Hand-over after the visit to the pool-fittings maker

They make pool fittings on their own lines and sell them through dealers. They now want a cordless robotic pool cleaner of their own, because owners with no mains socket near the pool won't buy a corded one. They plan 100,000 a year, built on one line, and every robot has to be proven watertight there before it ships.

It cleans the floor, the walls and the waterline, and scrubs film loose as well as sucking up dirt. Pools are up to 3 m deep, and the rating is IP68 at that depth. The water is chlorinated, and the robot will lie in the sun between runs.

What they ask for:
- Two hours' running on one charge, rated at 65 W.
- A 21.6 V system. It must take the charger their dealers already stock: 25.2 V, 1.8 A, with a two-pin plug on an M16 x 1 thread.
- At least 13 m/min over the floor.
- At least 10 cubic metres of water an hour, holding back everything above 200 microns.
- Room for half a kilogram of debris, emptied from above by hand without tools. The dirt must not fall back into the pool when the robot stops.
- No larger than 420 mm wide, 400 mm long and 280 mm high, and no heavier than 9 kg dry, so that it fits the dealers' shelving and one person can carry it.
- The owner pulls it out of the water with one hand while it is still partly full. Allow 150 N on whatever they grab. It should then empty itself.
- A 12 mm test finger must not reach any pump blade, even with the robot open for emptying.

Dealers do the repairs. They want to get at the drives and electronics with one cross-head screwdriver, without cutting or unsoldering anything.

# The design

Three metres of water is 0.03 N/mm². Ten cubic metres an hour is 2.8 l/s. The hand pulls with 150 N. The hardest demand is the wall, where the robot has to hang on by whatever force the water gives it, so its weight in water matters more than its weight on land.

**A wet hull round a dry box**

A sealed hull of about 260 x 300 x 200 mm displaces some 15 litres, so it would float with anything under 15 kg in it, and I am allowed 9. I therefore flood the hull and keep only battery, motors and main board in one sealed box. The box's cover is 192 x 131 mm inside its O-ring, so the water presses it down with 25,000 x 0.03 = 750 N. Sixteen screws squeeze a 3.5 mm O-ring into a 2.7 mm groove. A relief valve opens at 0.3 bar if a cell vents, when the gas adds 47 N to each screw, and its port serves for the leak test on the line.

Three shafts leave the box, one for each side's drive and one for the pump. All three use the same stainless plate, bearing, cap and lip seal. The seal is rated for 1 bar against the 0.3 bar here. The plate's rim stands in the water and carries off the motor's heat.

**Getting round**

Four driven wheels would need either two more motors and seals or a gear train across the 183 mm between the axles. A rubber track each side drives the rear wheel for nothing, and two motors steer. The tracks are moulded 7.5 mm short and stretched on. Lugs on the wheels engage teeth inside them.

The gearmotor gives 0.3 N m at 175 rpm on 24 V, which is 131 rpm on the 18 V of a nearly empty pack, and I need another 4.2:1. An external pair of 20 and 84 teeth at module 1.5 has its axes 78 mm apart, so a pinion that drove a roller at the nose would lie in the track. An internal ring in the front wheel brings that down to 48 mm. The same ring can drive a second pinion, which turns a finned roller at the nose, so the roller needs no motor.

The wheel then turns at 31.3 rpm and moves 37 track pitches of 12.6 mm each turn, which is 14.6 m/min. The roller's tips run at 0.69 m/s over ground passing at 0.24, so they scrub and throw dirt back to the inlet.

Each front wheel gets 1.1 N m rated. The roller takes 0.1 x 4.2 = 0.42 N m of that. Climbing with a full basket takes about 3 N a track, or 0.2 N m. At the 3.1 N m peak the tooth force is 3.1 / 0.063 = 49 N. Over 7.5 mm of engaged face that is about 14 MPa at the root, which acetal bears, as it yields at about 60. The pinions run in the side frames, and the driving ones float on the motor shafts, so the frames take the tooth forces, not bearing or seal.

**Water and the wall**

A pump that blew out at the stern would give nothing to hold a wall with. Mine stands upright and throws its jet out of the top, so the reaction presses the tracks on. A 52 mm propeller with 48 mm pitch at 2,800 rpm would pass 16 m³/h round its hub without slip; I expect about 11.5. That is 3.2 l/s at 1.5 m/s, a push of about 5 N.

Water enters through a slot in the hull's bottom, 180 x 28 mm at its throat and 20 mm above the pool floor, with a slit rubber skirt behind it. It rises through a chimney into the basket, passes 180 micron cloth, crosses the hull and enters the duct. A silicone flap on the chimney shuts when the pump stops. Laps under the lid's seam keep most of the water from bypassing the basket.

My piece-by-piece sum comes to about 6.85 kg, against the 8 kg I declare. With two foam floats it displaces 6.61 litres, so it weighs some 0.24 kg, or 2.4 N, in the water. Slowed a little to keep within 65 W, the pump still pushes with 4.7 N, and holding the robot with that needs a friction coefficient of about 0.5.

**Power**

Twelve 18650 cells, six in series, give 21.6 V. With 2.3 Ah cells that would be 4.6 Ah, too little for two hours. A third row of six would add 620 / 2 = 310 g. In water the robot would then weigh about 5 N, as much as the jet's whole push, and slide down a wall unless the floats grew by a third of a litre. I stay with twelve, of 3.5 Ah each, which give 7 Ah. At some 4 g more a cell they add about 50 g. The floats carry that with 54 cm³ more foam, which lifts 54 x 0.94 = 51 g. At 151 Wh the pack ships under stricter rules.

**Lifting, emptying, repairing**

The handle sits 79 mm ahead of the middle, so the robot hangs tail down and drains through two slotted openings in the stern. Their flaps shut under suction. As a simple beam between screws 92 mm apart, the handle sees 150 x 92 / 4 = 3,450 N mm on a section modulus of about 115 mm³. That is 30 MPa, which new PC-ABS carries, with a yield of about 50. The front pair of hood screws lies almost under the pull and takes about 75 N each, some 0.6 MPa on the threads.

The lid swings 115 degrees on goose-neck arms and rests past its dead centre, and the basket lifts straight out. The latch is in the rear grip, and the hand that presses it also lifts the lid.

Leads for charger, button and lamp leave the sealed cover by M8 plugs with three, five and four pins, so none fits another's socket. No cable crosses a moving joint. Four screws, driven from below through notches in the side frames, free the hood, and the cables let it rise 180 mm before the plugs are undone.

**Making it**

At 100,000 a year nearly every plastic piece is injection moulded, with draft throughout. The hull is ABS, 3 mm thick, with a slide on each side. Its grip pocket is a separate piece because its floor would trap the core. Outer covers are ASA for the sun. Box, cover and wheels are glass-filled PP, and bushes, pinions and the roller's middle bearing are acetal. Tracks, brushes and skirt are compression-moulded EPDM, and the brush fins are slit afterwards. The cloths are die cut and moulded into the basket frame, but for a small one that is glued under the hand pocket's drain hole. Motor plates are stamped, and shafts are turned and ground. Seal caps are moulded with stock, then bored so that bearing and seal share one axis. Motors, cells, bearings, seals, sockets and screws are bought.

The box is filled, closed and leak-tested first, then screwed into the hull. Floats, rollers, side frames, pinions, wheels and tracks follow, then the basket, and the hood last.

**Check against the brief**

- Size: met, 370 x 351 x 247 mm over the charging cap's strap.
- Mass: met, 8 kg declared.
- Speed: met. Gearmotors of 134 rpm would do 14.9 m/min on their rated 24 V, but only 14.9 x 18 / 24 = 11.2 on a nearly empty pack. Those of 175 rpm do 11.2 x 175 / 134 = 14.6 there, and the controller throttles them to that while the pack is fuller. Their rated torque is lower, 1.5 x 134 / 175 = 1.1 N m a wheel, but climbing and roller take only 0.6.
- Charger and voltage: met; a two-pin M16 x 1 socket under a screwed cap.
- 65 W: to be tested. With the pump at its full 2,800 rpm, everything at its working load would draw 3.2 A, or 69 W. The controller therefore slows the pump by 3%, which saves 9% of its 54 W and leaves 64 W, 11.2 m³/h and 6% less push. That is so close to 65 W that it must be measured.
- Two hours: to be tested. A pack of 4.6 Ah would last 4.6 / 3.0 = 1.5 h. The larger cells make it 7 / 3.0 = 2.3 h, to be confirmed by a run down to 18 V, since part of the cells' rated charge lies below that.
- Flow of 10 m³/h: to be tested. A pump motor wound for 21.6 V would give about 11.5 x 18 / 21.6 = 9.6 on a low pack. Mine is wound for 18 V and throttled while the pack is fuller, so the 11.5 x 0.97 = 11.2 that I expect lasts to the end. Filtering: missed. The cloth stops 180 microns, and a smaller piece covers the hand pocket's drain hole. A web closes each drive pinion's bore, which would leave 0.3 mm round the shaft. But the basket can lift 0.2 mm off its seat, and a little water gets in at the lid's seam, through the latch's opening in the grip, through the 0.3 mm gap round the front half of the top panel and through two air vents of 6.5 mm in that panel. Some also passes the drive pinions' journals and the spigots they run in, since their 0.3 mm of play can lie all on one side. The basket's seat, both seams, the latch's opening, the journals and the spigots need soft seals, so soft that the lid still latches and the pinions turn freely. The vents need flaps that open outward under a few millimetres of trapped air, since wet cloth would hold air in and could float the robot.
- IP68 at 3 m: to be tested; each box is leak-tested on the line. The charging socket, lamp and button lie outside that box, so the line needs a test for them too.
- 100,000 a year on one line: not shown; assembly and leak test have still to be timed.
- Walls and waterline: to be tested with an empty basket, and only if the mass stays near 6.85 kg. At the full 8 kg it would weigh 14 N in water and not climb. At the waterline every 100 cm³ that rises out of the water adds 1 N, and how far the robot can rise must be worked out. With half a kilo of sand, 3 N more, a smooth wall is missed. A stronger jet would cost running time. Will the buyer accept a robot that climbs first, while its basket is light?
- Half a kilogram of debris, emptied by hand: met; the basket holds about 1.6 litres, and half a kilo of sand fills 0.3. Dirt kept in at a stop: to be tested.
- 150 N lift: to be tested. The handle and the hood's screws hold by calculation, but I haven't worked out the top panel between them, nor the same pull at the rear grip, where it comes on the lid, its latch and its hinges. Self-emptying: to be tested.
- Test finger: met. The widest gaps are 10.5 mm in the grille and 9 mm between the duct's bars and the motor plate.
- Repair with one screwdriver: met; four hood screws, then sixteen in the cover, open the electronics. The screws of the main board, the battery clamp and the button's clamp are 3.5 mm like the rest, since 2.9 mm ones would take a smaller driver. A track's drive takes longer: wheels, pinions, floats and box come out first, then its plug on the main board and three screws free it whole.
- Chlorine and sun: to be tested. All exposed steel is 316, the latch spring too, since one of 304 would pit first. The PC-ABS handle must still carry its load after ageing in the sun.

**Still to be done**

All of these hold up the release, and the model that follows doesn't have the first.

1. Work out the seals round the basket, the lid, the latch's opening, the top panel, the drive pinions and their spigots, and the flaps of the air vents.
2. Work out how far the robot can rise at the waterline, and ask the buyer about the walls.
3. Work out the top panel and the rear grip under 150 N.
4. Devise the line's leak test for charging socket, lamp and button.

design.py (build123d, millimetres) builds the pieces and their assembly, and ends with product, the parts list, where each made piece names the folder of its shop programs. Its other words: bodies: what moves as one, the first standing still; joins: how the copies of a body hold; joints: a tree, each at 0 in the pose drawn; stops: copies that meet at the end of a range; couples: gears, screws, belts and cables; rolls: how it runs on the floor; springs: their two ends; cables: drawn only; order: each copy with the way it comes from, and how far; show: about six seconds of the product at work; along: threaded on before the wire is fixed; limbs: a latch, tab or flap that bends as part of its piece; yearly: how many are made in a year; spec: the ratings, loads, sizes and flows of such a product; drives: what moves each axis; tools: tool points with their payload. Part 1 of 3:

FILE: design.py
"""Cordless tracked pool cleaner. x runs across it (its left is +x), y toward the rear, z up from the floor."""

from functools import cache
from math import acos, asin, atan2, cos, degrees, hypot, pi, radians, sin, sqrt, tan

from build123d import *


SIDES = (1, -1)  # left, right
LEAN = tan(radians(1))  # usual draft
SLIM = tan(radians(0.6))  # draft of ribs, bores and long cores
FAR = 300  # beyond every piece

# Thread-forming screws ST3.5
PILOT_D, CLEAR_D, BOSS_D, PILOT_DEPTH = 2.8, 3.9, 7.6, 11

# Tracks and wheels
AXLE_Y, AXLE_Z = 91.5, 80
TRACK_X, TRACK_W = 145, 37  # inner edge, width
TRACK_R, TRACK_T, RIB_H, RIB_W = 72, 4, 4, 4
TRACK_RIBS, WHEEL_LUGS = 66, 37
TRACK_PITCH = 4 * AXLE_Y / (TRACK_RIBS - WHEEL_LUGS)
TRACK_PITCH_R = WHEEL_LUGS * TRACK_PITCH / (2 * pi)
TOOTH_H, TOOTH_W, LUG_W = 3, 6.4, 3.4
TRACK_SHORT = 7.5  # than the way round the wheels: stretched over them, it pulls about 7 N
WHEEL_X, WHEEL_W, WHEEL_WEB = 146, 33, 3
RIM_R, RIM_T, GUIDE_T = 68.7, 3.2, 2.5
WHEEL_RIBS, WHEEL_VENT_D, WHEEL_VENT_R = 8, 10, 56
STUB_D, STUB_END, BUSH_D, HUB_D = 20, 175, 24, 30
KEY_W, KEY_H, KEY_L = 2.4, 1, 7  # of the bush
WHEEL_GATES, WHEEL_GATE_ANGLE, GATE_ROOM = 3, 30, 0.6
COVER_R, COVER_FLAT_R, COVER_H, COVER_T = 71.6, 57.3, 6, 2.4
HOOK_R, HOOK_W, HOOK_T, BARB = 22, 9, 2.2, 0.8
FILLER_X, FILLER_R, FILLER_H, FILLER_END = 182, 73.4, 136, 60
FILLER_SCREWS, FILLER_SEAT = ((0, 124), (0, 62)), 166

# Gears: each front wheel's inner ring meshes with a motor pinion and a roller pinion
MODULE, RING_TEETH, PINION_TEETH, GEAR_W, BACKLASH = 1.5, 84, 20, 8, 0.3
GEAR_RATIO = RING_TEETH / PINION_TEETH
GEAR_CENTRES = MODULE * (RING_TEETH - PINION_TEETH) / 2
MOTOR_ANGLE, ROLLER_ANGLE = -10, 219  # round the front axle, from +y toward +z
MOTOR_Y, MOTOR_Z = -AXLE_Y + GEAR_CENTRES * cos(radians(MOTOR_ANGLE)), AXLE_Z + GEAR_CENTRES * sin(radians(MOTOR_ANGLE))
ROLLER_Y, ROLLER_Z = -AXLE_Y + GEAR_CENTRES * cos(radians(ROLLER_ANGLE)), AXLE_Z + GEAR_CENTRES * sin(radians(ROLLER_ANGLE))
PINION_X, JOURNAL_D, JOURNAL_L, SLOT_W, SLOT_L = 145.5, 16, 31, 3.5, 8
PLAY, PILOT_PLAY = 0.3, 0.2  # of moulded running fits, and of what locates one moulding on another

# Roller
BRUSH_R, SLEEVE_R, CORE_R, FINS, FIN_T = 50.3, 33, 30, 26, 1.8  # the fins sweep 0.5 below the tracks, so that they scrub; the floor's bending of them isn't drawn
CORE_X, CORE_L, BRUSH_L = 3, 127, 125
SLITS, SLIT_W, SLIT_R = (15, 42, 69, 96), 1.3, 35
ROLLER_STUB_D = JOURNAL_D - 2 * (PINION_X - CORE_X - CORE_L) * SLIM  # the journal's size at the core's mouth
SUPPORT_T, SUPPORT_SCREWS = 3.6, ((7, -62), (-7, -62))
SUPPORT_FOOT_Y, SUPPORT_FOOT_HALF, SUPPORT_FOOT_T, SUPPORT_KEEL = (-84, -38), 12, 4, 10

# Plan outlines of tangent arcs: half width, half length, corner radius, radius of the sides, radius of the ends
KNUCKLE = (154.5, 152, 33, 850, 1300)  # the hood's widest line
SHOULDER = (131, 143.5, 49, 950, 640)  # the top of the grey band
CREASE = (126.5, 137.5, 46, 950, 600)  # where the black top meets it
STEP_FOOT, STEP_HEAD = (118, 122.5, 52, 330, 420), (106, 110, 48, 300, 380)  # the raised field, at the heights of STEP_Z
LIP = (154, 155.5, 30, 900, 1300)
TUB = (131, 153.5, 12, 30000, 1200)
BROW = (151.5, 153, 28, 900, 1300)  # under the lip, nose and stern sweep out to the tracks

# Hood and lid
WALL, SEAM, GAP = 2.6, 1.25, 0.3
LAP_W, LAP_T, LAP_GAP = 3.4, 1.8, 0.4  # a lap under the lid's seam keeps the pump from drawing water past the basket
ROOF_Z, ROOF_R, FIELD_Z, FIELD_R, STEP_Z = 231, 203, 231.6, 240, (184, 236)
STEP_BLEND, WELL_RIM, WELL_BLEND, POCKET_BLEND = 4.5, 5, 1.2, 2.5  # the raised field runs round the button's well
LEDGE, FLANK_BULGE, FLANK_Z = 7, 0.04, (134, 185, 236)
RIM_Z, RIM_FLAT, RIM_ARC, LIP_T = 164, 94, 90, 2.7
CUPS = [(s * x, y) for s in SIDES for x, y in ((119.5, -14), (108, -95), (58, -125.5))]
CUP_DEPTH, CUP_R = 15, 4.6
HOOD_POSTS = [(s * x, y, z) for s in SIDES for x, y, z in ((135.5, -20, 197), (135.5, -80, 177))]
PANEL_Y, PANEL_X, PANEL_R, PANEL_TONGUE = -14.5, 40, 55.5, (58, -112)
PANEL_CUPS = [(s * x, y) for s in SIDES for x, y in ((72, -71), (67, -90))]
POCKET = ((183, 49, -85, -51), (205, 53, -108, -44), (240, 56, -110, -33))  # height, half width, front, rear
VENT_X, VENT_D = 79.5, 6.5
PUMP_Y, GRILLE_R, GRILLE_Z, OUTLET_R, BULGE_R = -15, 31, 230.3, 28.5, 33
HANDLE_Y, HANDLE_Z, HANDLE_UNDER, HANDLE_WALL, HANDLE_LEG = (-96, -67), 225, 216.5, 3, (46, -79, 210)
BUTTON_AT, BUTTON_Z, WELL_R, BUTTON_R = (-101, -60), 214, 16, 13.5
BUTTON_NECK_R, BUTTON_BOARD_R, COLLAR_H, BUTTON_SCREWS, BUTTON_CLAMP_T = 8.7, 11.5, 8, (-16, 16), 2.4
BUTTON_PRESS, BUTTON_ROOM_R, BUTTON_LIP, SWITCH_H = 12, 5.4, 2, 1.5  # degrees that its skin dips; the room under it; its lip as squeezed
SOCKET_AT, SOCKET_Z, SOCKET_D, CAP_R, CAP_H, TETHER_Y = (62, -11.5), 231.8, 16, 12.5, 10.2, 13
SOCKET_PITCH, STUD_H, CAP_RECESS = 1, 4.8, 1.15
CAP_THREAD, CAP_BORE = STUD_H + 2 * SOCKET_PITCH, STUD_H + 3.6 * SOCKET_PITCH  # the tap's lead ends past the socket's stud
LAMP_Y, LAMP_Z, LAMP_R, LAMP_TUBE_R, LAMP_TILT, LAMP_BACK = -148.2, 159, 11, 8.4, 17, -136

# Lid hinge and latch
HINGE_X, HINGE_Y, HINGE_Z, LID_OPEN, LID_AJAR = 105, -30, 214, 115, 4  # open, the lid leans 14 degrees past its dead centre; ajar, its latch lies on the catch
PIN_D, EYE_R, EYE_W, LUG_T = 4, 5.5, 8, 3.5
ARM_R, ARM_W, ARM_T, FOOT_Z, FOOT_T, FOOT_ROOM, FOOT_SCREWS = 43, 12, 4, 211.5, 3, 3.7, (25, 47)
LATCH_Y, LATCH_Z, LATCH_W, LATCH_PRESS = 131, 160, 32, 8
CATCH_RAKE, BAFFLE_R, BAFFLE_ANGLE = tan(radians(10)), 25, 30  # the catch's undercut; where the pocket's roof meets the latch's lip, from its pin
PADDLE_Y, PADDLE_Z, PADDLE_HALF, CATCH_Z = 153.5, (112, 141), (29.5, 45), 126.5
SPRING_Y, SPRING_Z, SPRING_L, SPRING_D, SPRING_WIRE, SPRING_FREE = 117, 162, 18, 8, 0.9, 24
NOSE_L, STRIKE_L, LEVER_L = 8, 5, 19  # runs of the hook's and the catch's 45 degree ramps; from the latch's pin to the end of its spring lever
STOP_Z = LATCH_Z + LEVER_L * sin(radians(LATCH_PRESS)) + (SPRING_Z - LATCH_Z) * cos(radians(LATCH_PRESS))
FINGER_LIP_Y = 157
GRIP_Z, GRIP_HALF, GRIP_BACK = (94, 139), (29, 53), 134.6

# Tub
TUB_WALL, FLOOR_Z, HOLLOW_R, TUB_LEAN = 3, 20, 52.6, tan(radians(0.75))
STERN = ((126, FLOOR_Z), (154, 84))  # the rear wall's slope
DRAIN_X, DRAIN_W, DRAIN_Z, DRAIN_Y = 63, 96, (34, 64), 131
DRAIN_SLOTS, DRAIN_PITCH, DRAIN_SLOT_W = 6, 15, 7
DRAIN_PEGS, DRAIN_PEG_Z, PEG_D, FLAP_HOLE = (-27, 0, 27), 59, 3, 3.2
FLAP_BAR_W, FLAP_BAR_T, FLAP_SQUEEZED = 7, 2.2, 1.3
INLET_HALF, INLET_Y, INLET_TOP, COLLAR_TOP = 90, (68, 96), 32, 38  # the basket stands at INLET_TOP, on the collar's shoulder
SHOULDER_W, BELL_W = 6, 3.5  # of that shoulder, and of the wider mouth under it
SKIRT_Y, SKIRT_HALF, SKIRT_PARTS, SKIRT_SCREWS = 110, 114, 6, (-100, -38, 38, 100)
FRAME_X, FRAME_IN, FRAME_T, FRAME_R, CHEEK_R = 143, 131.6, 3, 71, 35
FRAME_SCREWS = ((-104, 124), (-62, 44), (66, 124), (102, 50))
CORNER_X, CORNER_Y, CORNER_Z, TAB_T = 127, -152.5, 110, 2.6
BROW_Y, STERN_RIB = 122, (26, 4, 88)  # the rib under the grip: width, height, middle
FRAME_BOSS_D, SPIGOT_X, DRIVER_W = 22.5, 126.5, 8
FRAME_BORES = ((MOTOR_Y, MOTOR_Z, SPIGOT_X), (ROLLER_Y, ROLLER_Z, CORE_X + CORE_L + 0.5))  # y, z and inner end of each pinion's boss
SPIGOT_HOLE = FRAME_BOSS_D - 2 * (FRAME_X - 1 - SPIGOT_X - TUB_WALL) * LEAN + PLAY

# Sealed unit
BOX_WALL, BOX_Z, SHELF_Z, FLANGE_Z = 4, 33, (108, 112), 138
SUMP, TRAY = (74, -71.3, 30), (96, -100, 30.6)  # half width, front, rear
CORD, GROOVE_W, GROOVE_H, FLANGE_W, SCREW_LINE = 3.5, 4.6, 2.7, 14, 8.8
COVER_Z, DOME_Z, PUMP_Z, DRIVE_X = FLANGE_Z + GROOVE_H, 156, 165, 83
BOX_SCREWS = [(x, y) for x in range(-84, 85, 42) for y in (TRAY[1] - SCREW_LINE, TRAY[2] + SCREW_LINE)] + [(s * (TRAY[0] + SCREW_LINE), y) for s in SIDES for y in (-84, -35, 14)]
BOX_FEET, BOX_FOOT_D = [(s * 58, y) for y in (-54, 16) for s in SIDES], 8.6
SOCKETS = {"battery": (53, -49), "left": (24, -49), "right": (-24, -49), "pump": (-58, -49), "button": (-70, -76), "lamp": (70, -76), "charger": (70, -48)}
LEADS, VALVE_AT = {"charger": (58, 12), "lamp": (80, 12), "button": (-80, 12)}, (-58, 12)  # sockets in the cover, in reach through the open lid
COVER_HOLES, COVER_HOLE_D = [*LEADS.values(), VALVE_AT], 12.3  # drafted, they clear M12 at their narrow end too
LEAD_FLANGE, PLUG_H, PLUG_L = 5, 16.5, 20
BOARD_SIZE, BOARD_Y, BOARD_Z, BOARD_T = (172, 54), -66, 124, 1.6
BOARD_SCREWS = [(s * 81, y) for s in SIDES for y in (-21, 21)]
CELL_D, CELL_L, BATTERY_Y, PAD_T = 18.6, 68, 6.2, 2.2
BATTERY_Z = BOX_Z + BOX_WALL + PAD_T
CLAMP_X, CLAMP_Y, CLAMP_RIM = 81, 14, 7

# Trim: flooded, it is 0.24 kg heavier than the 6.6 l that it displaces with its two floats (0.5 l of 60 kg/m3). So it sinks, lies level, and the jet holds it to a wall
FLOAT_T, FLOAT_Y, FLOAT_Z = 12, (-98, 122), (84, 172)
FLOAT_EAR_HALF, FLOAT_NOTCH, FLOAT_TONGUE = 16, (4, 4), 5  # its ear ends under a screw cup of the hood, notched for the head
FLOAT_X = TUB[0] - TUB_WALL - GAP - (RIM_Z - FLOAT_Z[0]) * TUB_LEAN
FLOAT_RIBS, FLOAT_FINGER_H = (-22, 40), 16

# Motor cartridge, the same for both tracks and the pump, along the shaft from the motor's face
MOTOR_D, MOTOR_PCD, MOTOR_PILOT, MOTOR_SHAFT, MOTOR_SHAFT_L, MOTOR_FLAT = 36, 28, 12, 6, 12, 0.5
PLATE_T, PLATE_R, PORT_R, PORT_BOSS_D, EAR_R, EAR_D, CAP_FLANGE = 2, 27, 24.4, 44.6, 29.5, 10, 4.5
RING_BORE, RING_CORD, RING_GROOVE = 40, 2, (19.8, 22.6, 1.5)  # O-ring 40 x 2: groove radii and depth
BEARING_Z, BEARING_BORE, BEARING_D, BEARING_W = 15, 10, 22, 6  # bearing 6900
SEAL_Z, SEAL_D, SEAL_W, CAP_END = 22, 18, 7, 31  # lip seal 8 x 18 x 7
BEARING_SEAT, BEARING_JOURNAL = BEARING_D - 0.03, BEARING_BORE - 0.02  # pressed into the cap; bonded on the shaft where it comes to lie, so that nothing presses through its balls
SHAFT_D, TIP_D, TIP_CONE = 8, 7, (30, 32)  # the seal's track, and the thinner end that its lip passes untouched
SOCKET_OD, SHOULDER_D, SHOULDER_Z, SHAFT_START, SET_SCREW_Z = 14, 12.5, BEARING_Z - 0.4, 3, 8
CROSS_PIN_D, CROSS_SINK_D, CROSS_PIN_L, CROSS_PIN_Z, DRIVE_SHAFT_END, PUMP_SHAFT_END = 3, 4, 14, 37, 42.5, 53
PROP_R, PROP_HUB_D, PROP_Z, PROP_PITCH, BLADES, PROP_SLOT_W = 26, 14, 32, 48, 3, 3.2
BLADE_ROWS, BLADE_TURN = ((6, 4.2), (16, 10.5), (27, 14.5)), 72  # radius and half chord; the first blade from the cross pin
DUCT_R, DUCT_T, DUCT_Z, DUCT_FOOT_R, DUCT_FOOT_T = 27, 2.2, (192, 225.7), 37, 3.5
GUARD_BARS, GUARD_W, GUARD_Z = (-29, -10, 10, 29), 3.2, 11  # degrees from the middle of each window

# Basket
BASKET_HALF, BASKET_Y, BASKET_TOP, BASKET_T = 110, (50, 121), (197, 147), 2.4
BASKET_Z, BASKET_BAND, BAR_W, POST_W, MESH_T, MESH_LAP = INLET_TOP + BASKET_T, 22, 7, 13, 0.5, 3
BASKET_SLOPE = (BASKET_TOP[0] - BASKET_TOP[1]) / (BASKET_Y[1] - BASKET_Y[0])
CHIMNEY_Z, FLAP_PEGS, FLAP_PEG_Y, FLAP_T = 64, (-75, -25, 25, 75), 68.5, 1.5
TRAY_RIM_H, TRAY_RIM_T, TRAY_FLARE = 6, 2.2, 0.8  # the tray's rim encloses the frame; at the rear it leans out, so that the tray can swing
TRAY_OUT = GAP + TRAY_RIM_T
TRAY_BARBS, TRAY_CATCH, BARB_HALF, BARB_GRIP = (-45, 45), 12, 6, 1.2
FLAP_OPEN, FLAP_SPAN = 60, 24
TONGUE_HALF, TONGUE_H, TONGUE_CATCH = 10, 38, 21  # the tray's latch
BAIL_X, BAIL_Y, BAIL_Z = 36, 86, 198


# Shapes that several pieces are built from

X, Y, Z = Vector(1, 0, 0), Vector(0, 1, 0), Vector(0, 0, 1)


def slab(x0, x1, y0, y1, z0, z1):
    return Solid.make_box(abs(x1 - x0), abs(y1 - y0), abs(z1 - z0), Plane((min(x0, x1), min(y0, y1), min(z0, z1))))


def post(at, way, d, length, lean=0.0):
    """A round boss or pin, d across at its start, that grows by lean a side for each mm."""
    plane = Plane(at, z_dir=way)
    return Solid.make_cone(d / 2, d / 2 + lean * length, length, plane) if lean else Solid.make_cylinder(d / 2, length, plane)


def pilot(at, way, depth):
    """A deep hole for a thread-forming screw, with draft."""
    return post(at, way, PILOT_D + 0.1, depth, -SLIM)


def waisted(at, way, d, half):
    """A bore that two core pins form, d across where they meet."""
    return [post(at, way * s, d, half, SLIM) for s in SIDES]


def facing(at, way, x_dir=None):
    """The place of a copy whose z axis points this way."""
    return Location(Plane(at, x_dir=x_dir, z_dir=way))


def polar(r, angle):
    return r * cos(radians(angle)), r * sin(radians(angle))


def corners_of(outline, grow=0.0):
    """The arcs of one quarter of a plan outline (side, corner, end): centre, radius, first and last angle."""
    a, b, r, side_r, end_r = outline
    side, end = Vector(a - side_r, 0), Vector(0, b - end_r)
    span, way = (end - side).length, (end - side).normalized()
    run = ((side_r - r) ** 2 - (end_r - r) ** 2 + span**2) / (2 * span)
    corner = side + way * run + Vector(-way.Y, way.X) * sqrt((side_r - r) ** 2 - run**2)
    first, last = (degrees(atan2((corner - c).Y, (corner - c).X)) for c in (side, end))
    return (side, side_r + grow, 0, first), (corner, r + grow, first, last), (end, end_r + grow, last, 90)


def plan(outline, z, grow=0.0):
    """A plan outline of eight tangent arcs at height z."""
    side, corner, end = ([c + Vector(*polar(r, a0 + (a1 - a0) * k / 2), z) for k in range(3)] for c, r, a0, a1 in corners_of(outline, grow))
    flip = lambda p, sx, sy: Vector(p.X * sx, p.Y * sy, p.Z)
    half = [[flip(side[2], 1, -1), side[0], side[2]], corner, [end[0], end[2], flip(end[0], -1, 1)], [flip(p, -1, 1) for p in corner[::-1]]]
    return Wire([Edge.make_three_point_arc(*(flip(p, s, s) for p in arc)) for s in SIDES for arc in half])


def rounded(half, y0, y1, z, r, grow=0.0):
    """A rectangle with round corners, centred in x, at height z."""
    wire = Wire.make_polygon([(x * (half + grow), y, z) for x, y in ((1, y0 - grow), (1, y1 + grow), (-1, y1 + grow), (-1, y0 - grow))])
    face = Face(wire)
    return face.fillet_2d(max(r + grow, 0.5), face.vertices()).outer_wire()


def ruled(*wires):
    return Solid.make_loft(wires, ruled=True)


def upright(wire, height):
    return Solid.extrude(Face(wire), Z * height)


def tapered(half, y0, y1, z0, z1, r, lean, grow=0.0):
    """A drafted block with round corners: these sizes at z0, growing by lean toward z1."""
    return ruled(rounded(half, y0, y1, z0, r, grow), rounded(half, y0, y1, z1, r, grow + lean * abs(z1 - z0)))


def flat(corners, thickness):
    """A blank of sheet, from the x, y and radius of its corners."""
    with BuildPart() as blank:
        with BuildSketch() as outline:
            Polygon(*[corner[:2] for corner in corners], align=None)
            for x, y, r in corners:
                fillet(outline.vertices().sort_by_distance((x, y))[0], r)
        extrude(amount=thickness)
    return blank.part


def across(points, x0, x1):
    """A side profile of (y, z) corners, from x0 to x1."""
    return Solid.extrude(Face(Wire.make_polygon([(x0, y, z) for y, z in points])), X * (x1 - x0))


def ridge(points, half):
    """A side profile of (y, z) corners, half wide each way from x = 0, with draft toward both ends."""
    face = Face(Wire.make_polygon([(0, y, z) for y, z in points]))
    face = face if face.normal_at().X > 0 else -face
    one = ruled(face.outer_wire(), Pos(half, 0) * face.outer_wire().offset_2d(-half * SLIM, Kind.INTERSECTION))
    return one.fuse(one.mirror(Plane.YZ))


def turned(points):
    """A profile of (r, z) corners, turned about z."""
    return Solid.revolve(Face(Wire.make_polygon([(r, 0, z) for r, z in points])), 360, Axis.Z)


def peg(at, way):
    """A peg that locates a flap, and to which its bar is welded."""
    return post(at, way, PEG_D, FLAP_SQUEEZED + FLAP_BAR_T)


def fork(at, way, x_dir, d):
    """Two ribs along x_dir, with a lead-in, between which a boss of this diameter is located."""
    near = (d + PILOT_PLAY) / 2
    jaw = [(near, -0.5), (near + 2, -0.5), (near + 1.9, 3), (near + 0.8, 3), (near, 2)]
    return [facing(at, way, x_dir) * Rot(0, 0, a) * across(jaw, -4, 4) for a in (0, 180)]


def vault(top, radius, sunk=0.0):
    """All below an arc that runs from nose to stern, sunk by a wall."""
    return Solid.make_cylinder(radius - sunk, 2 * FAR, Plane((-FAR, 0, top - radius), x_dir=-Z, z_dir=X))


def roof_z(y, sunk=0.0):
    return ROOF_Z - ROOF_R + sqrt((ROOF_R - sunk) ** 2 - y**2)


def field_z(y, sunk=0.0):
    return FIELD_Z - FIELD_R + sqrt((FIELD_R - sunk) ** 2 - y**2)


def rim_z(y):
    return RIM_Z - RIM_ARC + sqrt(RIM_ARC**2 - max(abs(y) - RIM_FLAT, 0) ** 2)


def under_rim(sunk=0.0):
    """All below the joint between tub and hood, which arches over the tracks."""
    r, z = RIM_ARC - sunk, RIM_Z - RIM_ARC
    at = lambda s, angle: Vector(-FAR, s * (RIM_FLAT + polar(r, angle)[0]), z + polar(r, angle)[1])
    ends = [Edge.make_three_point_arc(at(s, 90), at(s, 60), at(s, 30)) for s in SIDES]
    below = Wire.make_polygon([at(1, 30), (-FAR, FAR, at(1, 30).Z), (-FAR, FAR, -FAR), (-FAR, -FAR, -FAR), (-FAR, -FAR, at(1, 30).Z), at(-1, 30)], close=False)
    return Solid.extrude(Face(Wire([*ends, Edge.make_line(at(1, 90), at(-1, 90)), *below.edges()])), X * 2 * FAR)


def gear_outline(teeth, inner_r, outer_r, thicker, z=0.0):
    """Involute teeth of 20 degrees between two radii, one of them on +x, thicker than standard by so much."""
    pitch_r = MODULE * teeth / 2
    base_r = pitch_r * cos(radians(20))
    involute = lambda r: (lambda a: tan(a) - a)(acos(min(base_r / r, 1)))
    half = lambda r: degrees((pi * MODULE / 2 + thicker) / (2 * pitch_r) + involute(pitch_r) - involute(r))
    radii, edges = (inner_r, pitch_r, outer_r), []
    for k in range(teeth):
        at = lambda r, turn: Vector(*polar(r, 360 * k / teeth + turn), z)
        edges += [
            Edge.make_three_point_arc(*(at(r, -half(r)) for r in radii)),
            Edge.make_line(at(outer_r, -half(outer_r)), at(outer_r, half(outer_r))),
            Edge.make_three_point_arc(*(at(r, half(r)) for r in radii[::-1])),
            Edge.make_line(at(inner_r, half(inner_r)), at(inner_r, 360 / teeth - half(inner_r))),
        ]
    return Wire(edges)


# Hood and lid. The lid is the hood's mirror image; both are drawn in place.


def stations(outline):
    """Points and outward normals along the front half of a plan outline."""
    arcs = corners_of(outline)
    quarter = [(c, r, a0 + (a1 - a0) * k / n) for (c, r, a0, a1), n in zip(arcs, (7, 6, 6)) for k in range(n)]
    quarter = [(c + Vector(*polar(r, a)), Vector(*polar(1, a))) for c, r, a in [*quarter, (*arcs[2][:2], 90)]]
    return [tuple(Vector(s * v.X, -v.Y) for v in pair) for s, run in ((1, quarter), (-1, quarter[-2::-1])) for pair in run]


def flank_point(low, out, high, z, sunk):
    """The band's slope at one station: it bulges a little between the knuckle and the rim of the top."""
    low_z = rim_z(low.Y) + 5 + 9 * cos(min(abs(low.Y) / 120, 1) * pi / 2) ** 2
    rise = roof_z(high.Y) - low_z
    part = (z - low_z) / rise
    bulge = 4 * part * (1 - part) * FLANK_BULGE * rise * (rise / 53) ** 3
    return low + (high - low) * part + out * (bulge - sunk * hypot(1, (high - low).dot(out) / rise)) + Z * z


@cache
def flank(sunk):
    rings = []
    for z in FLANK_Z:
        points = [flank_point(low, out, high, z, sunk) for (low, out), (high, _) in zip(stations(KNUCKLE), stations(SHOULDER))]
        rings.append(Wire([Edge.make_spline(points, parameters=list(range(len(points)))), Edge.make_line(points[-1], points[0])]))
    return Solid.make_loft(rings)


def seam_form(sunk, y0, y1):
    """The section of the room under the band at the seam, drawn from y0 to y1."""
    slope = [flank_point(X * KNUCKLE[0], X, X * SHOULDER[0], z, sunk) for z in FLANK_Z]
    skirt = lambda z: KNUCKLE[0] - sunk + (178 - z) * LEAN
    with BuildPart() as form:
        with BuildSketch(Plane.XZ.offset(-y0)):
            with BuildLine():
                arc = ThreePointArc(*[(p.X, p.Z) for p in slope])
                Polyline(arc @ 1, (0, FLANK_Z[2]), (0, FLANK_Z[0]), arc @ 0)
            make_face()
            top = ROOF_Z - WALL - sunk
            Polygon((0, 140), (skirt(140), 140), (skirt(top), top), (0, top), align=None, mode=Mode.INTERSECT)
            mirror(about=Plane.YZ)
        extrude(amount=y1 - y0, dir=Y)
    return form.part


def behind_seam(y):
    """All behind a face of the band's seam, which has draft."""
    return across([(y + 226 * SLIM, 0), (FAR, 0), (FAR, FAR), (y + (226 - FAR) * SLIM, FAR)], -FAR, FAR)


def seam_lap():
    """On each side a strip reaches from the band under the lid's edge."""
    root, lap, room = (seam_form(sunk, -9, 9) for sunk in (WALL - GAP, WALL + LAP_GAP, WALL + LAP_GAP + LAP_T))
    strips = (root - behind_seam(-SEAM)).fuse(lap - behind_seam(LAP_W)).cut(room) & behind_seam(-SEAM - 1.5)
    return [strips & slab(s * (CREASE[0] - LEDGE), s * FAR, -9, 9, RIM_Z + GAP, FAR) for s in SIDES]


def cup(x, y, floor_z, sunk=0.0):
    """The hollow of a sunk screw seat; sunk by a wall, its outside."""
    return post((x, y, floor_z - sunk), Z, 2 * (CUP_R + sunk), 40, 2 * LEAN)


def cup_z(y):
    return round(roof_z(y) - CUP_DEPTH)


def band_form(sunk):
    """The band's outside, or the room under it: flank, skirt, and a ledge with screw cups for the top."""
    with BuildPart() as form:
        add(ruled(plan(KNUCKLE, 120, 58 * LEAN - sunk), plan(KNUCKLE, 240, -62 * LEAN - sunk)))
        add(flank(sunk), mode=Mode.INTERSECT)
        add(vault(ROOF_Z, ROOF_R, WALL + sunk if sunk else 0), mode=Mode.INTERSECT)
        if not sunk:
            add(upright(plan(CREASE, 150, GAP), 100) - vault(ROOF_Z, ROOF_R, WALL), mode=Mode.SUBTRACT)
        add([cup(x, y, cup_z(y), sunk) for x, y in CUPS], mode=Mode.SUBTRACT)
    return form.part


@cache
def band_shell():
    with BuildPart() as shell:
        add(band_form(0))
        add(band_form(WALL), mode=Mode.SUBTRACT)
        add([under_rim(), behind_seam(-SEAM)], mode=Mode.SUBTRACT)
        with BuildSketch(Plane.XY.offset(150)):  # the window under the top
            add(Face(plan(CREASE, 0, -LEDGE)))
            with Locations(*CUPS):
                Circle(CUP_R + WALL + 2, mode=Mode.SUBTRACT)
            with Locations((0, -CREASE[1] + 9)):
                Rectangle(2 * LATCH_W - 14, 17)
        extrude(amount=100, mode=Mode.SUBTRACT)
        add([post((x, y, cup_z(y) - 4), Z, CLEAR_D, 5) for x, y in CUPS], mode=Mode.SUBTRACT)
    return shell.part


def lens_seat(back):
    """All behind the slanted floor of the lamp's recess, moved forward by so much."""
    return Pos(0, LAMP_Y - back, LAMP_Z) * Rot(-LAMP_TILT, 0, 0) * slab(-40, 40, 0, 60, -40, 40)


def make_band():
    with BuildPart() as band:
        add(band_shell())
        add(seam_lap())
        add([post(at, Z, BOSS_D - 0.6, 40, SLIM) & flank(WALL / 2) for at in HOOD_POSTS])
        add([pilot(at, Z, 30) & flank(WALL) for at in HOOD_POSTS], mode=Mode.SUBTRACT)
        add(post((*BUTTON_AT, 200), Z, 2 * (WELL_R + WALL + 2), 40), mode=Mode.SUBTRACT)
        add(post((0, -160, LAMP_Z), Y, 2 * LAMP_TUBE_R + 0.2, 22), mode=Mode.SUBTRACT)
        add(post((0, -160, LAMP_Z), Y, 2 * LAMP_R + 0.4, 20) - lens_seat(0), mode=Mode.SUBTRACT)
    return band.part


def make_lid_frame():
    with BuildPart() as frame:
        add(band_shell().mirror(Plane.XZ))
        add(slab(-PADDLE_HALF[1] - 1, PADDLE_HALF[1] + 1, 140, 160, 130, PADDLE_Z[1] + 4), mode=Mode.SUBTRACT)  # the latch rests against this edge
        lip = tapered(PADDLE_HALF[1] + 1, 144, FINGER_LIP_Y, PADDLE_Z[1] + 4, PADDLE_Z[1] + 4 + WALL, 4, -2 * LEAN)  # the finger that presses the paddle lifts the lid by this lip
        add(lip - band_form(WALL / 2).mirror(Plane.XZ))
    return frame.part


@cache
def raised(walls, sunk, blend):
    """What the field's arc leaves of these walls, with a round edge."""
    with BuildPart() as field:
        add(walls)
        add(vault(FIELD_Z, FIELD_R, sunk), mode=Mode.INTERSECT)
        fillet(field.faces().filter_by(GeomType.CYLINDER).sort_by(SortBy.AREA)[-1].edges(), blend - sunk)
    return field.part


@cache
def top_form(sunk, well=False):
    """The black top: an arc with a raised field, and the button's well."""
    with BuildPart() as form:
        add(raised(ruled(plan(STEP_FOOT, STEP_Z[0], -sunk), plan(STEP_HEAD, STEP_Z[1], -sunk)), sunk, STEP_BLEND))
        add(vault(ROOF_Z, ROOF_R, sunk))
        if well and not sunk:
            add(raised(post((*BUTTON_AT, BUTTON_Z - 4), Z, 2 * (WELL_R + WELL_RIM + 1), 25, -5 * LEAN), 0, 1.5 * WELL_BLEND))
        if well:
            add(post((*BUTTON_AT, BUTTON_Z - sunk), Z, 2 * (WELL_R + sunk), 25, 5 * LEAN), mode=Mode.SUBTRACT)
        if well and not sunk:
            fillet([e for e in form.edges(Select.LAST) if e.length > WELL_R and e.center().Z > BUTTON_Z + 1], WELL_BLEND)
    return form.part


def panel_outline(grow, z=150):
    """The oval top panel with the tongue that holds the hand pocket."""
    with BuildSketch(Plane.XY.offset(z)) as outline:
        with Locations((0, PANEL_Y)):
            SlotCenterToCenter(2 * PANEL_X, 2 * (PANEL_R + grow))
        add(Face(rounded(PANEL_TONGUE[0], PANEL_TONGUE[1], -50, 0, 7, grow)))
    return outline.sketch


def top_shell(well):
    with BuildPart() as shell:
        add(upright(plan(CREASE, 150), 100))
        add(top_form(0, well), mode=Mode.INTERSECT)
        add([top_form(WALL, well), slab(-FAR, FAR, -SEAM, FAR, 0, FAR)], mode=Mode.SUBTRACT)
        add([post((x, y, cup_z(y)), Z, BOSS_D, 25, SLIM) & vault(ROOF_Z, ROOF_R, WALL / 2) for x, y in CUPS])
        add([pilot((x, y, cup_z(y)), Z, PILOT_DEPTH) for x, y in CUPS], mode=Mode.SUBTRACT)
    return shell.part


def hanging(solid):
    """What of a boss or lug lies under the top's skin."""
    return solid & top_form(WALL / 2)


def lug(x, y, z):
    """A plate that hangs from the top and carries a hinge pin."""
    with BuildPart() as plate:
        with BuildSketch(Plane.YZ.offset(x)):
            with Locations((y, z)):
                Circle(EYE_R)
            Polygon((y - EYE_R, z), (y + EYE_R, z), (y + EYE_R + 0.6, z + 40), (y - EYE_R - 0.6, z + 40), align=None)
        extrude(amount=LUG_T, both=True)
        add(Pos(x, y) * tapered(LUG_T / 2, -20, 20, z - EYE_R - 1, z + 40, 1, SLIM, -0.1), mode=Mode.INTERSECT)
        add(post((x - LUG_T, y, z), X, PIN_D - 0.1, 2 * LUG_T), mode=Mode.SUBTRACT)
    return hanging(plate.part)


def panel_cup_z(y):
    return round(field_z(y) - CUP_DEPTH)


def top_laps():
    """Between panel and band, strips reach under the lid's edge on each side of a hinge arm."""
    layer = lambda sunk, y: vault(ROOF_Z, ROOF_R, sunk) & slab(-FAR, FAR, -SEAM - 1.5, y, 150, FAR)
    lap = layer(WALL / 2, -SEAM).fuse(layer(WALL + LAP_GAP, LAP_W - 1)) - vault(ROOF_Z, ROOF_R, WALL + LAP_GAP + LAP_T)
    spans = ((PANEL_X + PANEL_R + 2.6, HINGE_X - ARM_T / 2 - GAP), (HINGE_X + ARM_T / 2 + GAP, CREASE[0] - LEDGE - GAP))
    return [lap & slab(s * x0, s * x1, -9, 9, 150, FAR) for s in SIDES for x0, x1 in spans]


def make_top_cover():
    with BuildPart() as cover:
        add(top_shell(True))
        extrude(panel_outline(GAP), amount=100, mode=Mode.SUBTRACT)
        add(top_laps())
        add([lug(s * HINGE_X + k * (EYE_W + LUG_T + 2 * GAP) / 2, HINGE_Y, HINGE_Z) for s in SIDES for k in SIDES])
        rib = tapered(1, HINGE_Y + 2, -SEAM - 0.4, HINGE_Z + EYE_R + 1, ROOF_Z + 5, 0.5, SLIM)  # they carry the lid's stop to the lugs
        add([hanging(Pos(s * HINGE_X + k * (ARM_T / 2 + 1.6), 0) * rib) for s in SIDES for k in SIDES])
        add([hanging(post((x, y, panel_cup_z(y)), Z, BOSS_D, 25, SLIM)) for x, y in PANEL_CUPS])
        add([pilot((x, y, panel_cup_z(y)), Z, PILOT_DEPTH) for x, y in PANEL_CUPS], mode=Mode.SUBTRACT)
        x, y = BUTTON_AT
        add([post((x, y + off, BUTTON_Z - WALL - COLLAR_H), Z, BOSS_D, 30, SLIM) & top_form(WALL / 2, True) for off in BUTTON_SCREWS])  # for the button's clamp
        with Locations((x, y, BUTTON_Z - WALL)):  # a collar with a ledge for the button board
            lip, seat = BUTTON_NECK_R + 1.2, BUTTON_BOARD_R + 0.15
            add(turned([(lip, 1), (lip, -BUTTON_LIP), (seat, -BUTTON_LIP), (seat + 0.1, -COLLAR_H), (seat + 1.8, -COLLAR_H), (seat + 2, 1)]))
            add([post((0, off, -COLLAR_H), Z, PILOT_D, COLLAR_H) for off in BUTTON_SCREWS], mode=Mode.SUBTRACT)
            Cylinder(BUTTON_NECK_R - 0.2, 3 * WALL, mode=Mode.SUBTRACT)
    return cover.part


def make_lid_top():
    with BuildPart() as top:
        add(top_shell(False).mirror(Plane.XZ))
        extrude(panel_outline(SEAM), amount=100, mode=Mode.SUBTRACT)
        feet = [(s * HINGE_X, y, FOOT_Z) for s in SIDES for y in FOOT_SCREWS]
        add([hanging(post(at, Z, BOSS_D, 25, SLIM)) for at in feet])
        add([pilot(at, Z, roof_z(at[1], WALL) - FOOT_Z) for at in feet], mode=Mode.SUBTRACT)
        add([lug(s * (LATCH_W + LUG_T + 2 * GAP) / 2, LATCH_Y, LATCH_Z) for s in SIDES])
        add([hanging(Pos(s * BAIL_X, BAIL_Y) * tapered(0.7, -6, 6, BAIL_Z + 0.2, ROOF_Z, 0.5, SLIM)) for s in SIDES])  # they keep the basket on its collar
        seat = (0, SPRING_Y, SPRING_Z + SPRING_L)  # a cross of ribs with a peg for the latch spring, in a sleeve whose rim stops the pressed latch
        sleeve = lambda grow, lean: post((0, SPRING_Y, STOP_Z), Z, SPRING_D + grow, 50, lean)
        add(hanging(sleeve(5, SLIM) - sleeve(1.6, -SLIM)))
        add([hanging(Pos(seat) * Rot(0, 0, a) * tapered(SPRING_D / 2 + 1.2, -0.8, 0.8, 0, 30, 0.5, SLIM)) for a in (0, 90)])
        add([Pos(seat) * Rot(0, 0, a) * tapered(SPRING_D / 2 - SPRING_WIRE - 0.8, -0.75, 0.75, 1, -3, 0.5, -LEAN) for a in (0, 90)])
    return top.part


def pocket(sunk):
    """The room for the hand, with a hollow pillar under each end of the handle."""
    wires = [rounded(half, front - sunk * 0.55 * (k < 2), rear, z - sunk * (k == 0), 6, sunk) for k, (z, half, front, rear) in enumerate(POCKET)]
    x, y, z = HANDLE_LEG
    return ruled(*wires).cut(*[Pos(s * (x + 8), y) * tapered(15, -7, 7, z - sunk, 170, 6.5, 2 * LEAN, -sunk) for s in SIDES])


def panel_form(sunk):
    with BuildPart() as form:
        add(vault(FIELD_Z, FIELD_R, sunk))
        add(pocket(sunk), mode=Mode.SUBTRACT)
        if not sunk:
            fillet(form.faces().sort_by(SortBy.AREA)[-1].inner_wires()[0].edges(), POCKET_BLEND)
        add(post((0, PUMP_Y, GRILLE_Z - sunk), -Z, 2 * (BULGE_R - sunk), 60, LEAN))
        add(post((0, PUMP_Y, GRILLE_Z - sunk), Z, 2 * (GRILLE_R + GAP + sunk), 10), mode=Mode.SUBTRACT)
        add(post((*SOCKET_AT, SOCKET_Z - 1.5 * sunk), -Z, 2 * (CAP_R + 4 - sunk / 2), 8, 3 * LEAN))
        if sunk:
            add(post((*SOCKET_AT, SOCKET_Z - 1.5 * sunk), Z, 2 * (CAP_R + 4), 8), mode=Mode.SUBTRACT)
    return form.part


def panel_ears(sunk):
    """Two ears with screw cups that bear under the top cover, so that lifting presses them to it."""
    ears = [Pos(s * 65.5, 0) * upright(rounded(15.5, -100, -61, 150, 6), 100) for s in SIDES]
    return [(ear & vault(FIELD_Z, FIELD_R, WALL + sunk)).cut(*[cup(x, y, panel_cup_z(y), sunk) for x, y in PANEL_CUPS]) for ear in ears]


def panel_lap():
    """A flange round the panel's rear half, under the lid's edge."""
    band = lambda grow, top: extrude(panel_outline(grow), amount=100, mode=Mode.PRIVATE) & vault(FIELD_Z, FIELD_R, top)
    lap = band(LAP_W + 0.6, WALL + LAP_GAP).fuse(band(0, WALL - GAP))
    return lap.cut(extrude(panel_outline(-1.5), amount=100, mode=Mode.PRIVATE), vault(FIELD_Z, FIELD_R, WALL + LAP_GAP + LAP_T), slab(-FAR, FAR, -FAR, 0, 0, FAR))


def make_top_panel():
    with BuildPart() as panel:
        extrude(panel_outline(0), amount=100)
        add(panel_form(0), mode=Mode.INTERSECT)
        add(panel_form(WALL), mode=Mode.SUBTRACT)
        add([outer - inner - pocket(WALL / 2) for outer, inner in zip(panel_ears(0), [vault(FIELD_Z, FIELD_R, 2 * WALL).cut(*[cup(x, y, panel_cup_z(y), WALL) for x, y in PANEL_CUPS])] * 2)])
        add(panel_lap())
        holes = [((0, PUMP_Y), 2 * OUTLET_R), (SOCKET_AT, SOCKET_D + 0.3), ((SOCKET_AT[0], TETHER_Y), 3), *(((s * VENT_X, 0), VENT_D) for s in SIDES)]
        add([post((*at, GRILLE_Z - 5), Z, d, 10) for at, d in holes], mode=Mode.SUBTRACT)
        add([post((x, y, panel_cup_z(y) - 4), Z, CLEAR_D, 5) for x, y in PANEL_CUPS], mode=Mode.SUBTRACT)
        add([post((s * HANDLE_LEG[0], *HANDLE_LEG[1:]), -Z, CLEAR_D, WALL) for s in SIDES], mode=Mode.SUBTRACT)
        add(post((0, POCKET[0][3] - 5, POCKET[0][0] - 4), Z, 4, 5), mode=Mode.SUBTRACT)  # the pocket drains here
    return panel.part


def make_pocket_cloth():
    """180 micron cloth under the pocket's drain hole; z = 0 is the pocket's underside."""
    with BuildPart() as cloth:
        Cylinder(5, MESH_T, align=(Align.CENTER, Align.CENTER, Align.MAX))
    return cloth.part


def handle_form(sunk):
    """An arch that widens toward the rear, or the hollow under it."""

    def arch(y, shoulder, end, end_z):
        at = lambda x, z: Vector(x, y, z - sunk * 1.1)
        top = Edge.make_three_point_arc(at(-shoulder, HANDLE_Z - 0.8), at(0, HANDLE_Z), at(shoulder, HANDLE_Z - 0.8))
        ramps = [Edge.make_tangent_arc(at(s * shoulder, HANDLE_Z - 0.8), (s, 0, -1.6 / shoulder), at(s * end, end_z)) for s in SIDES]
        return Wire([top, *ramps, *Wire.make_polygon([at(end, end_z), at(end, 206), at(-end, 206), at(-end, end_z)], close=False).edges()])

    front, rear = HANDLE_Y[0] + sunk, HANDLE_Y[1] - sunk
    outline = [(55 - sunk / 2, front), (66 - sunk, front + 8 - sunk / 2), (69 - sunk, rear)]
    with BuildPart() as form:
        add(ruled(arch(HANDLE_Y[0] - 2, 38, 66, 211), arch(HANDLE_Y[1] + 2, 56, 72, 223.5)))
        with BuildSketch(Plane.XY.offset(207 - sunk)):
            Polygon(*outline, *[(-x, y) for x, y in outline[::-1]], align=None)
        extrude(amount=20, taper=2, mode=Mode.INTERSECT)
    return form.part


def handle_bed(lift=0.0):
    """What the handle lies on: the raised field, and an arch of air over the pocket."""
    half, top = POCKET[1][1] - 0.4, HANDLE_UNDER + lift
    span = tapered(half - lift, -120, -50, HANDLE_UNDER - 14, HANDLE_Z + 5, 1, 4 * LEAN)
    arch = Face(Wire.make_polygon([(s * (half + 3), -120, z) for s, z in ((1, 190), (1, top), (-1, top), (-1, 190))]))
    arch = Solid.extrude(arch.fillet_2d(13, arch.vertices().group_by(Axis.Z)[-1]), Y * 32).fuse(slab(-FAR, FAR, -88, -50, 190, top))
    return vault(FIELD_Z, FIELD_R, -lift).cut(span).fuse(span & arch)


def make_handle():
    with BuildPart() as handle:
        add(handle_form(0))
        front = handle.faces().filter_by(Plane.XZ.rotated((2, 0, 0))) + handle.faces().filter_by(Plane.XZ.rotated((-2, 0, 0)))
        fillet([e for e in front.sort_by(Axis.Y)[0].edges() if e.center().Z > HANDLE_UNDER + 5], 2)
        add([handle_bed(), handle_form(HANDLE_WALL)], mode=Mode.SUBTRACT)
        legs = [(s * HANDLE_LEG[0], *HANDLE_LEG[1:]) for s in SIDES]
        add([post(at, Z, BOSS_D, PILOT_DEPTH + 1.4, SLIM) for at in legs])
        add([pilot(at, Z, PILOT_DEPTH) for at in legs], mode=Mode.SUBTRACT)
        add(tapered(43.4, HANDLE_LEG[1] - 1, HANDLE_LEG[1] + 1, HANDLE_UNDER + 1, HANDLE_Z - 2.4, 0.5, SLIM))  # rib
    return handle.part


def make_grille():
    """Outlet grille, the propeller's guard: its skirt locates it, and its rim is welded to the panel."""
    r, top, low = OUTLET_R - 0.1, 2.5, -WALL - 1.4
    with BuildPart() as grille:
        add(turned([(r - 2, top), (GRILLE_R - 1, top), (GRILLE_R, top - 1), (GRILLE_R, 0), (r, 0), (r - 0.05, low + 0.5), (r - 0.5, low), (r - 1.8, low)]))
        with BuildSketch(Plane.XY.offset(top - 3)):
            Circle(19)
            Circle(17, mode=Mode.SUBTRACT)
            with PolarLocations(r / 2 + 1, 6, 30):
                Rectangle(r - 4, 2)
            Circle(6.5)
            Circle(4, mode=Mode.SUBTRACT)
        extrude(amount=3)
    return grille.part


def make_button():
    """Silicone skin, buttoned into the well's floor; the board, clamped on its ledge, squeezes its lip by a fifth, and its plunger stands over the switch."""
    neck, room = BUTTON_NECK_R, BUTTON_ROOM_R
    lip, plunger = -WALL - 1.25 * BUTTON_LIP, SWITCH_H + GAP - WALL - BUTTON_LIP
    with BuildPart() as button:
        with BuildSketch(Plane.XZ):
            Polygon(
                (0, 3.4), (BUTTON_R - 1, 3.2), (BUTTON_R, 2.4), (BUTTON_R, 0), (neck, 0), (neck, -WALL), (neck + 0.8, -WALL), (neck + 0.8, lip), (room + 0.6, lip), (room, 2), (2.4, 2), (1.5, plunger), (0, plunger),
                align=None,
            )  # fmt: skip
        revolve(axis=Axis.Z)
    return button.part


def make_button_clamp():
    """Its sleeve holds the button board on its ledge, and is filled with potting; z = 0 lies on the collar."""
    height = COLLAR_H - BUTTON_LIP - BOARD_T
    with BuildPart() as clamp:
        with BuildSketch(Plane.XY.offset(-BUTTON_CLAMP_T)):
            Circle(BUTTON_BOARD_R + 2)
            SlotCenterToCenter(BUTTON_SCREWS[1] - BUTTON_SCREWS[0], 7.4, rotation=90)
            with Locations(*[(0, y) for y in BUTTON_SCREWS]):
                Circle(CLEAR_D / 2, mode=Mode.SUBTRACT)
        extrude(amount=BUTTON_CLAMP_T)
        add(post((0, 0, 0), Z, 2 * BUTTON_BOARD_R, height, -LEAN))
        add(post((0, 0, height), -Z, 2 * BUTTON_BOARD_R - 4, height + BUTTON_CLAMP_T, SLIM), mode=Mode.SUBTRACT)
    return clamp.part


def make_lens():
    """Lamp window with the tube in which the lamp board is potted."""
    with BuildPart() as lens:
        add((post((0, -160, LAMP_Z), Y, 2 * LAMP_R, 20) & lens_seat(1.3)) - lens_seat(0))
        add(post((0, -160, LAMP_Z), Y, 2 * LAMP_TUBE_R + 0.35, 160 + LAMP_BACK, -LEAN) & lens_seat(0.5))
        add(post((0, LAMP_BACK, LAMP_Z), -Y, 2 * LAMP_TUBE_R - 2.75, 4.6, -SLIM), mode=Mode.SUBTRACT)
        add(post((0, LAMP_BACK, LAMP_Z), -Y, 2 * LAMP_TUBE_R - 4.4, 20, -LEAN) & lens_seat(-0.8), mode=Mode.SUBTRACT)
    return lens.part


def cap_blank():
    """As moulded: knurled, with a headed stud for the tether, a recess for the O-ring and the bore for the tap."""
    bore, recess = (SOCKET_D - SOCKET_PITCH) / 2, SOCKET_D / 2 + 2.1
    with BuildPart() as cap:
        with BuildSketch(Plane.XZ):
            Polygon((recess, 0), (CAP_R - 0.2, 0), (CAP_R - 0.5, CAP_H - 1.5), (CAP_R - 2, CAP_H), (2.2, CAP_H), (2.2, CAP_H + 1.7), (2.42, CAP_H + 1.7), (2.42, CAP_H + 2), (2, CAP_H + 2.5), (0, CAP_H + 2.5), (0, CAP_BORE), (bore, CAP_BORE), (bore, CAP_RECESS), (recess, CAP_RECESS), align=None)
        revolve(axis=Axis.Z)
        with PolarLocations(CAP_R - 0.6, 24):
            add(post((0, 0, 0), Z, 1.8, CAP_H - 2.5, -LEAN))
    return cap.part


def make_charge_cap():
    with BuildPart() as cap:
        add(cap_blank())
        add(post((0, 0, 0), Z, SOCKET_D, CAP_THREAD), mode=Mode.SUBTRACT)  # M16 x 1 of the charging socket
    return cap.part


def make_tether():
    """Rubber strap from the cap's stud to a hole in the panel; z = 0 is the top of the cap."""
    reach, foot = TETHER_Y - SOCKET_AT[1], -CAP_H - 9
    with BuildPart() as tether:
        Cylinder(5, 1.6, align=(Align.CENTER, Align.CENTER, Align.MIN))
        add(across([(3, 0), (8, 0), (reach - 4, 0.9), (reach + 2, -0.6), (reach + 2, 1.4), (reach - 4, 2.5), (8, 1.6), (3, 1.6)], -2.2, 2.2))
        add(Pos(0, reach) * turned([(0, 0.8), (1.55, 0.8), (1.55, foot + 3), (2.1, foot + 3), (1.1, foot), (0, foot)]))  # barbed under the panel
        Cylinder(2, 6, mode=Mode.SUBTRACT)
    return tether.part


def foot_room(drop):
    """The hollow under the arm's foot, which takes the screws' heads."""
    (first, last), top = (y - HINGE_Y for y in FOOT_SCREWS), FOOT_Z - HINGE_Z - FOOT_T
    return facing(((first + last) / 2, top, 0), -Y, X) * tapered((last - first) / 2 + FOOT_ROOM, -FOOT_ROOM, FOOT_ROOM, 0, drop, 2, SLIM)


def make_hinge_arm():
    """Goose neck about the hinge pin: x toward the rear, y up. Its spoke meets the top cover's edge when the lid is open."""
    edge = (-SEAM - HINGE_Y, roof_z(SEAM, WALL) - HINGE_Z)
    spoke = degrees(atan2(edge[1], edge[0]) - asin(ARM_W / 2 / hypot(*edge))) - LID_OPEN
    top, start, end = FOOT_Z - HINGE_Z, FOOT_SCREWS[0] - HINGE_Y - FOOT_ROOM - FOOT_T, FOOT_SCREWS[1] - HINGE_Y + FOOT_ROOM + 2
    with BuildPart() as arm:
        with BuildSketch() as neck:
            Circle(ARM_R + ARM_W / 2)
            Circle(ARM_R - ARM_W / 2, mode=Mode.SUBTRACT)
            Polygon((0, top), polar(70, spoke), (70, -70), (70, top), align=None, mode=Mode.INTERSECT)
            with Locations(Rot(0, 0, spoke) * Pos(ARM_R / 2, 0)):
                SlotCenterToCenter(ARM_R, ARM_W)
            Polygon((ARM_R, top), (ARM_R - 3, top - 2 * ARM_W), (start + 1, top - ARM_W + 0.5), (start + 1, top), align=None)
            fillet(neck.vertices().sort_by_distance(polar(ARM_R - ARM_W / 2, spoke + 9))[0], 2.5)
        extrude(amount=ARM_T / 2, both=True)
        with BuildSketch():
            with Locations(((start + end) / 2, top - ARM_W / 2)):
                Rectangle(end - start, ARM_W)
        extrude(amount=FOOT_ROOM + 2, both=True, taper=0.6)
        add([post((0, 0, 0), s * Z, 2 * EYE_R, EYE_W / 2, -SLIM) for s in SIDES])
        add([foot_room(ARM_W), *waisted((0, 0, 0), Z, PIN_D + PLAY, EYE_W)], mode=Mode.SUBTRACT)
        add([post((y - HINGE_Y, top + 1, 0), -Y, CLEAR_D, FOOT_T + 1.01) for y in FOOT_SCREWS], mode=Mode.SUBTRACT)
    return arm.part


def trapezium(heights, halves, y, grow=0.0):
    """An outline on the rear face that narrows downward, with round lower corners."""
    (z0, z1), (h0, h1) = heights, halves
    face = Face(Wire.make_polygon([(h0 + 0.6 * grow, y, z0 - grow), (h1 + 1.13 * grow, y, z1), (-h1 - 1.13 * grow, y, z1), (-h0 - 0.6 * grow, y, z0 - grow)]))
    return face.fillet_2d(9 + grow, face.vertices().group_by(Axis.Z)[0]).outer_wire()

def baffle(r, run=0.0):
    """A place (y, z) so far from the latch's pin toward the grip pocket's roof, and so far up along that roof."""
    (out_y, out_z), (up_y, up_z) = polar(r, BAFFLE_ANGLE - 90), polar(run, BAFFLE_ANGLE)
    return LATCH_Y + out_y + up_y, LATCH_Z + out_z + up_z


def make_latch():
    """Pressing the paddle swings the hook forward, out of the grip pocket's catch. The hook is raked, so that a pull on the lid draws it in.
    The closing lid brings it in aslant from the rear, so its nose reaches forward to land on the catch's ramp."""
    y, z, top, hook = LATCH_Y, LATCH_Z, PADDLE_Z[1] + 4, GRIP_BACK - GAP
    with BuildPart() as latch:
        add(Solid.extrude(Face(trapezium((PADDLE_Z[0] - 0.2, top - 1.4), PADDLE_HALF, PADDLE_Y + 1)), -Y * 6))
        add(ridge([(PADDLE_Y - 3.4, PADDLE_Z[0]), (PADDLE_Y, PADDLE_Z[0]), (PADDLE_Y, top - 1.6), (PADDLE_Y - 3.4, top - 1.6)], PADDLE_HALF[1] + 2), mode=Mode.INTERSECT)
        add(ridge([(y + 1, top - 3.6), (PADDLE_Y - 1, top - 3.6), (PADDLE_Y - 1, top), (y + 1, top)], LATCH_W / 2))
        lip = baffle(BAFFLE_R - 0.6)  # it runs close over the pocket's roof, and keeps the water out
        add(ridge([lip, (lip[0] + 2.8, top - 3.4), (PADDLE_Y - 0.6, top - 3.4), (PADDLE_Y - 0.6, top - 0.2), (lip[0] + 2.4, top - 0.2), (lip[0] - 1.6, lip[1] + 2)], PADDLE_HALF[1] - 1))
        barb, tip = (hook + 2.8, CATCH_Z - 0.6), (hook + 2.8 - NOSE_L, CATCH_Z - 0.6 - NOSE_L)
        add(ridge([(hook - 3.6, z), (hook - 3.6, CATCH_Z - 3), (tip[0] - 2, tip[1] + 2), tip, barb, (barb[0], CATCH_Z + 2.8 * CATCH_RAKE), (hook, CATCH_Z), (hook, z)], 10))
        add(ridge([(y - LEVER_L, SPRING_Z - 3.4), (y, SPRING_Z - 4.4), (y, SPRING_Z), (y - LEVER_L, SPRING_Z)], 8))
        add(post((0, SPRING_Y, SPRING_Z - 1), Z, SPRING_D - 2 * SPRING_WIRE - 2, 4, -2 * LEAN))
        add([post((0, y, z), s * X, 2 * EYE_R - 1, LATCH_W / 2, -SLIM) for s in SIDES])
        add(waisted((0, y, z), X, PIN_D + 0.2, LATCH_W), mode=Mode.SUBTRACT)
    return latch.part


# Chassis


def drain_recess(x, sunk):
    """The flap's seat is upright; inside the hull its wall has draft."""
    low, high = DRAIN_Z[0] - 20, DRAIN_Z[1]

    def section(y, grow):
        corner = lambda s, z: (x + s * (DRAIN_W / 2 + grow + sunk + (high - z) * LEAN), y + bool(sunk) * (z - DRAIN_Z[0] - 15) * TUB_LEAN, z)
        return Wire.make_polygon([corner(1, low), corner(1, high + grow + sunk), corner(-1, high + grow + sunk), corner(-1, low)])

    return ruled(section(DRAIN_Y - sunk, 0), section(DRAIN_Y + 30, 1.5))


def brows(sunk):
    """At each corner the hull widens above the side frame."""
    wide = ruled(plan(BROW, RIM_Z + 5, 5 * TUB_LEAN - sunk), plan(BROW, 100, (100 - RIM_Z) * TUB_LEAN - sunk))
    corner = wide & Pos(140, BROW_Y + sunk) * tapered(30, 0, 40, RIM_Z + 30, 110, 2, -LEAN)
    corner -= post((100, AXLE_Y, AXLE_Z), X, 2 * (FRAME_R + 0.5 + sunk), 80, LEAN)
    return [corner, corner.mirror(Plane.YZ), corner.mirror(Plane.XZ), Rot(0, 0, 180) * corner]


@cache
def tub_form(sunk):
    """The hull, or the room in it: hollowed for the roller, sloped at the stern, with two recesses for the drains."""
    r, (low, high) = HOLLOW_R + sunk, STERN
    back = sunk * hypot(high[0] - low[0], high[1] - low[1]) / (high[1] - low[1])
    slope = (high[0] - low[0]) / (high[1] - low[1])
    with BuildPart() as form:
        with BuildSketch(Plane.YZ):
            with BuildLine():
                arc = CenterArc((ROLLER_Y, ROLLER_Z), r, 1, 89)
                floor = FLOOR_Z + sunk
                Polyline(arc @ 0, ((arc @ 0).X + ((arc @ 0).Y - floor) * LEAN, floor), (low[0] - back + sunk * slope, floor), (low[0] - back + 120 * slope, low[1] + 120), (180, 200), (-180, 200), (-180, ROLLER_Z + r), arc @ 1)
            make_face()
            fillet(vertices().group_by(Axis.Y)[0], 8 - sunk)
        extrude(amount=FAR, both=True)
        add(ruled(plan(TUB, RIM_Z + 20, 20 * TUB_LEAN - sunk), plan(TUB, 0, -RIM_Z * TUB_LEAN - sunk)), mode=Mode.INTERSECT)
        add([drain_recess(s * DRAIN_X, sunk) for s in SIDES], mode=Mode.SUBTRACT)
    return form.part


def hood_well(x, y, z, sunk):
    """A hollow pillar on the lip, through which the hood is screwed on from below."""
    return post((x, y, z - sunk), -Z, 2 * (6.2 - sunk), z - sunk - RIM_Z + 2 + 3 * bool(sunk), LEAN)


def grip_notch(grow=0.0):
    return Solid.extrude(Face(trapezium((GRIP_Z[0], 2 * GRIP_Z[1] - GRIP_Z[0]), (GRIP_HALF[0], 2 * GRIP_HALF[1] - GRIP_HALF[0]), 140, grow)), Y * 30)


def inlet(*rings):
    """Through the inlet's outline at several heights, grown at each by so much."""
    return ruled(*[rounded(INLET_HALF, *INLET_Y, z, 8, grow) for z, grow in rings])


def inlet_bore(grow=0.0):
    return inlet((FLOOR_Z - 1, BELL_W + grow), (INLET_TOP - 3.6, BELL_W - 0.2 + grow), (INLET_TOP - 2, grow), (COLLAR_TOP + 1, grow - 0.2))


def rib(points):
    """A rib in the tub from its (y, z) corners, with draft; x = 0 is its middle."""
    low, high = min(z for _, z in points), max(z for _, z in points)
    return across(points, -2, 2) & tapered(0.7, -FAR, FAR, high + 1, low - 1, 0.5, SLIM)
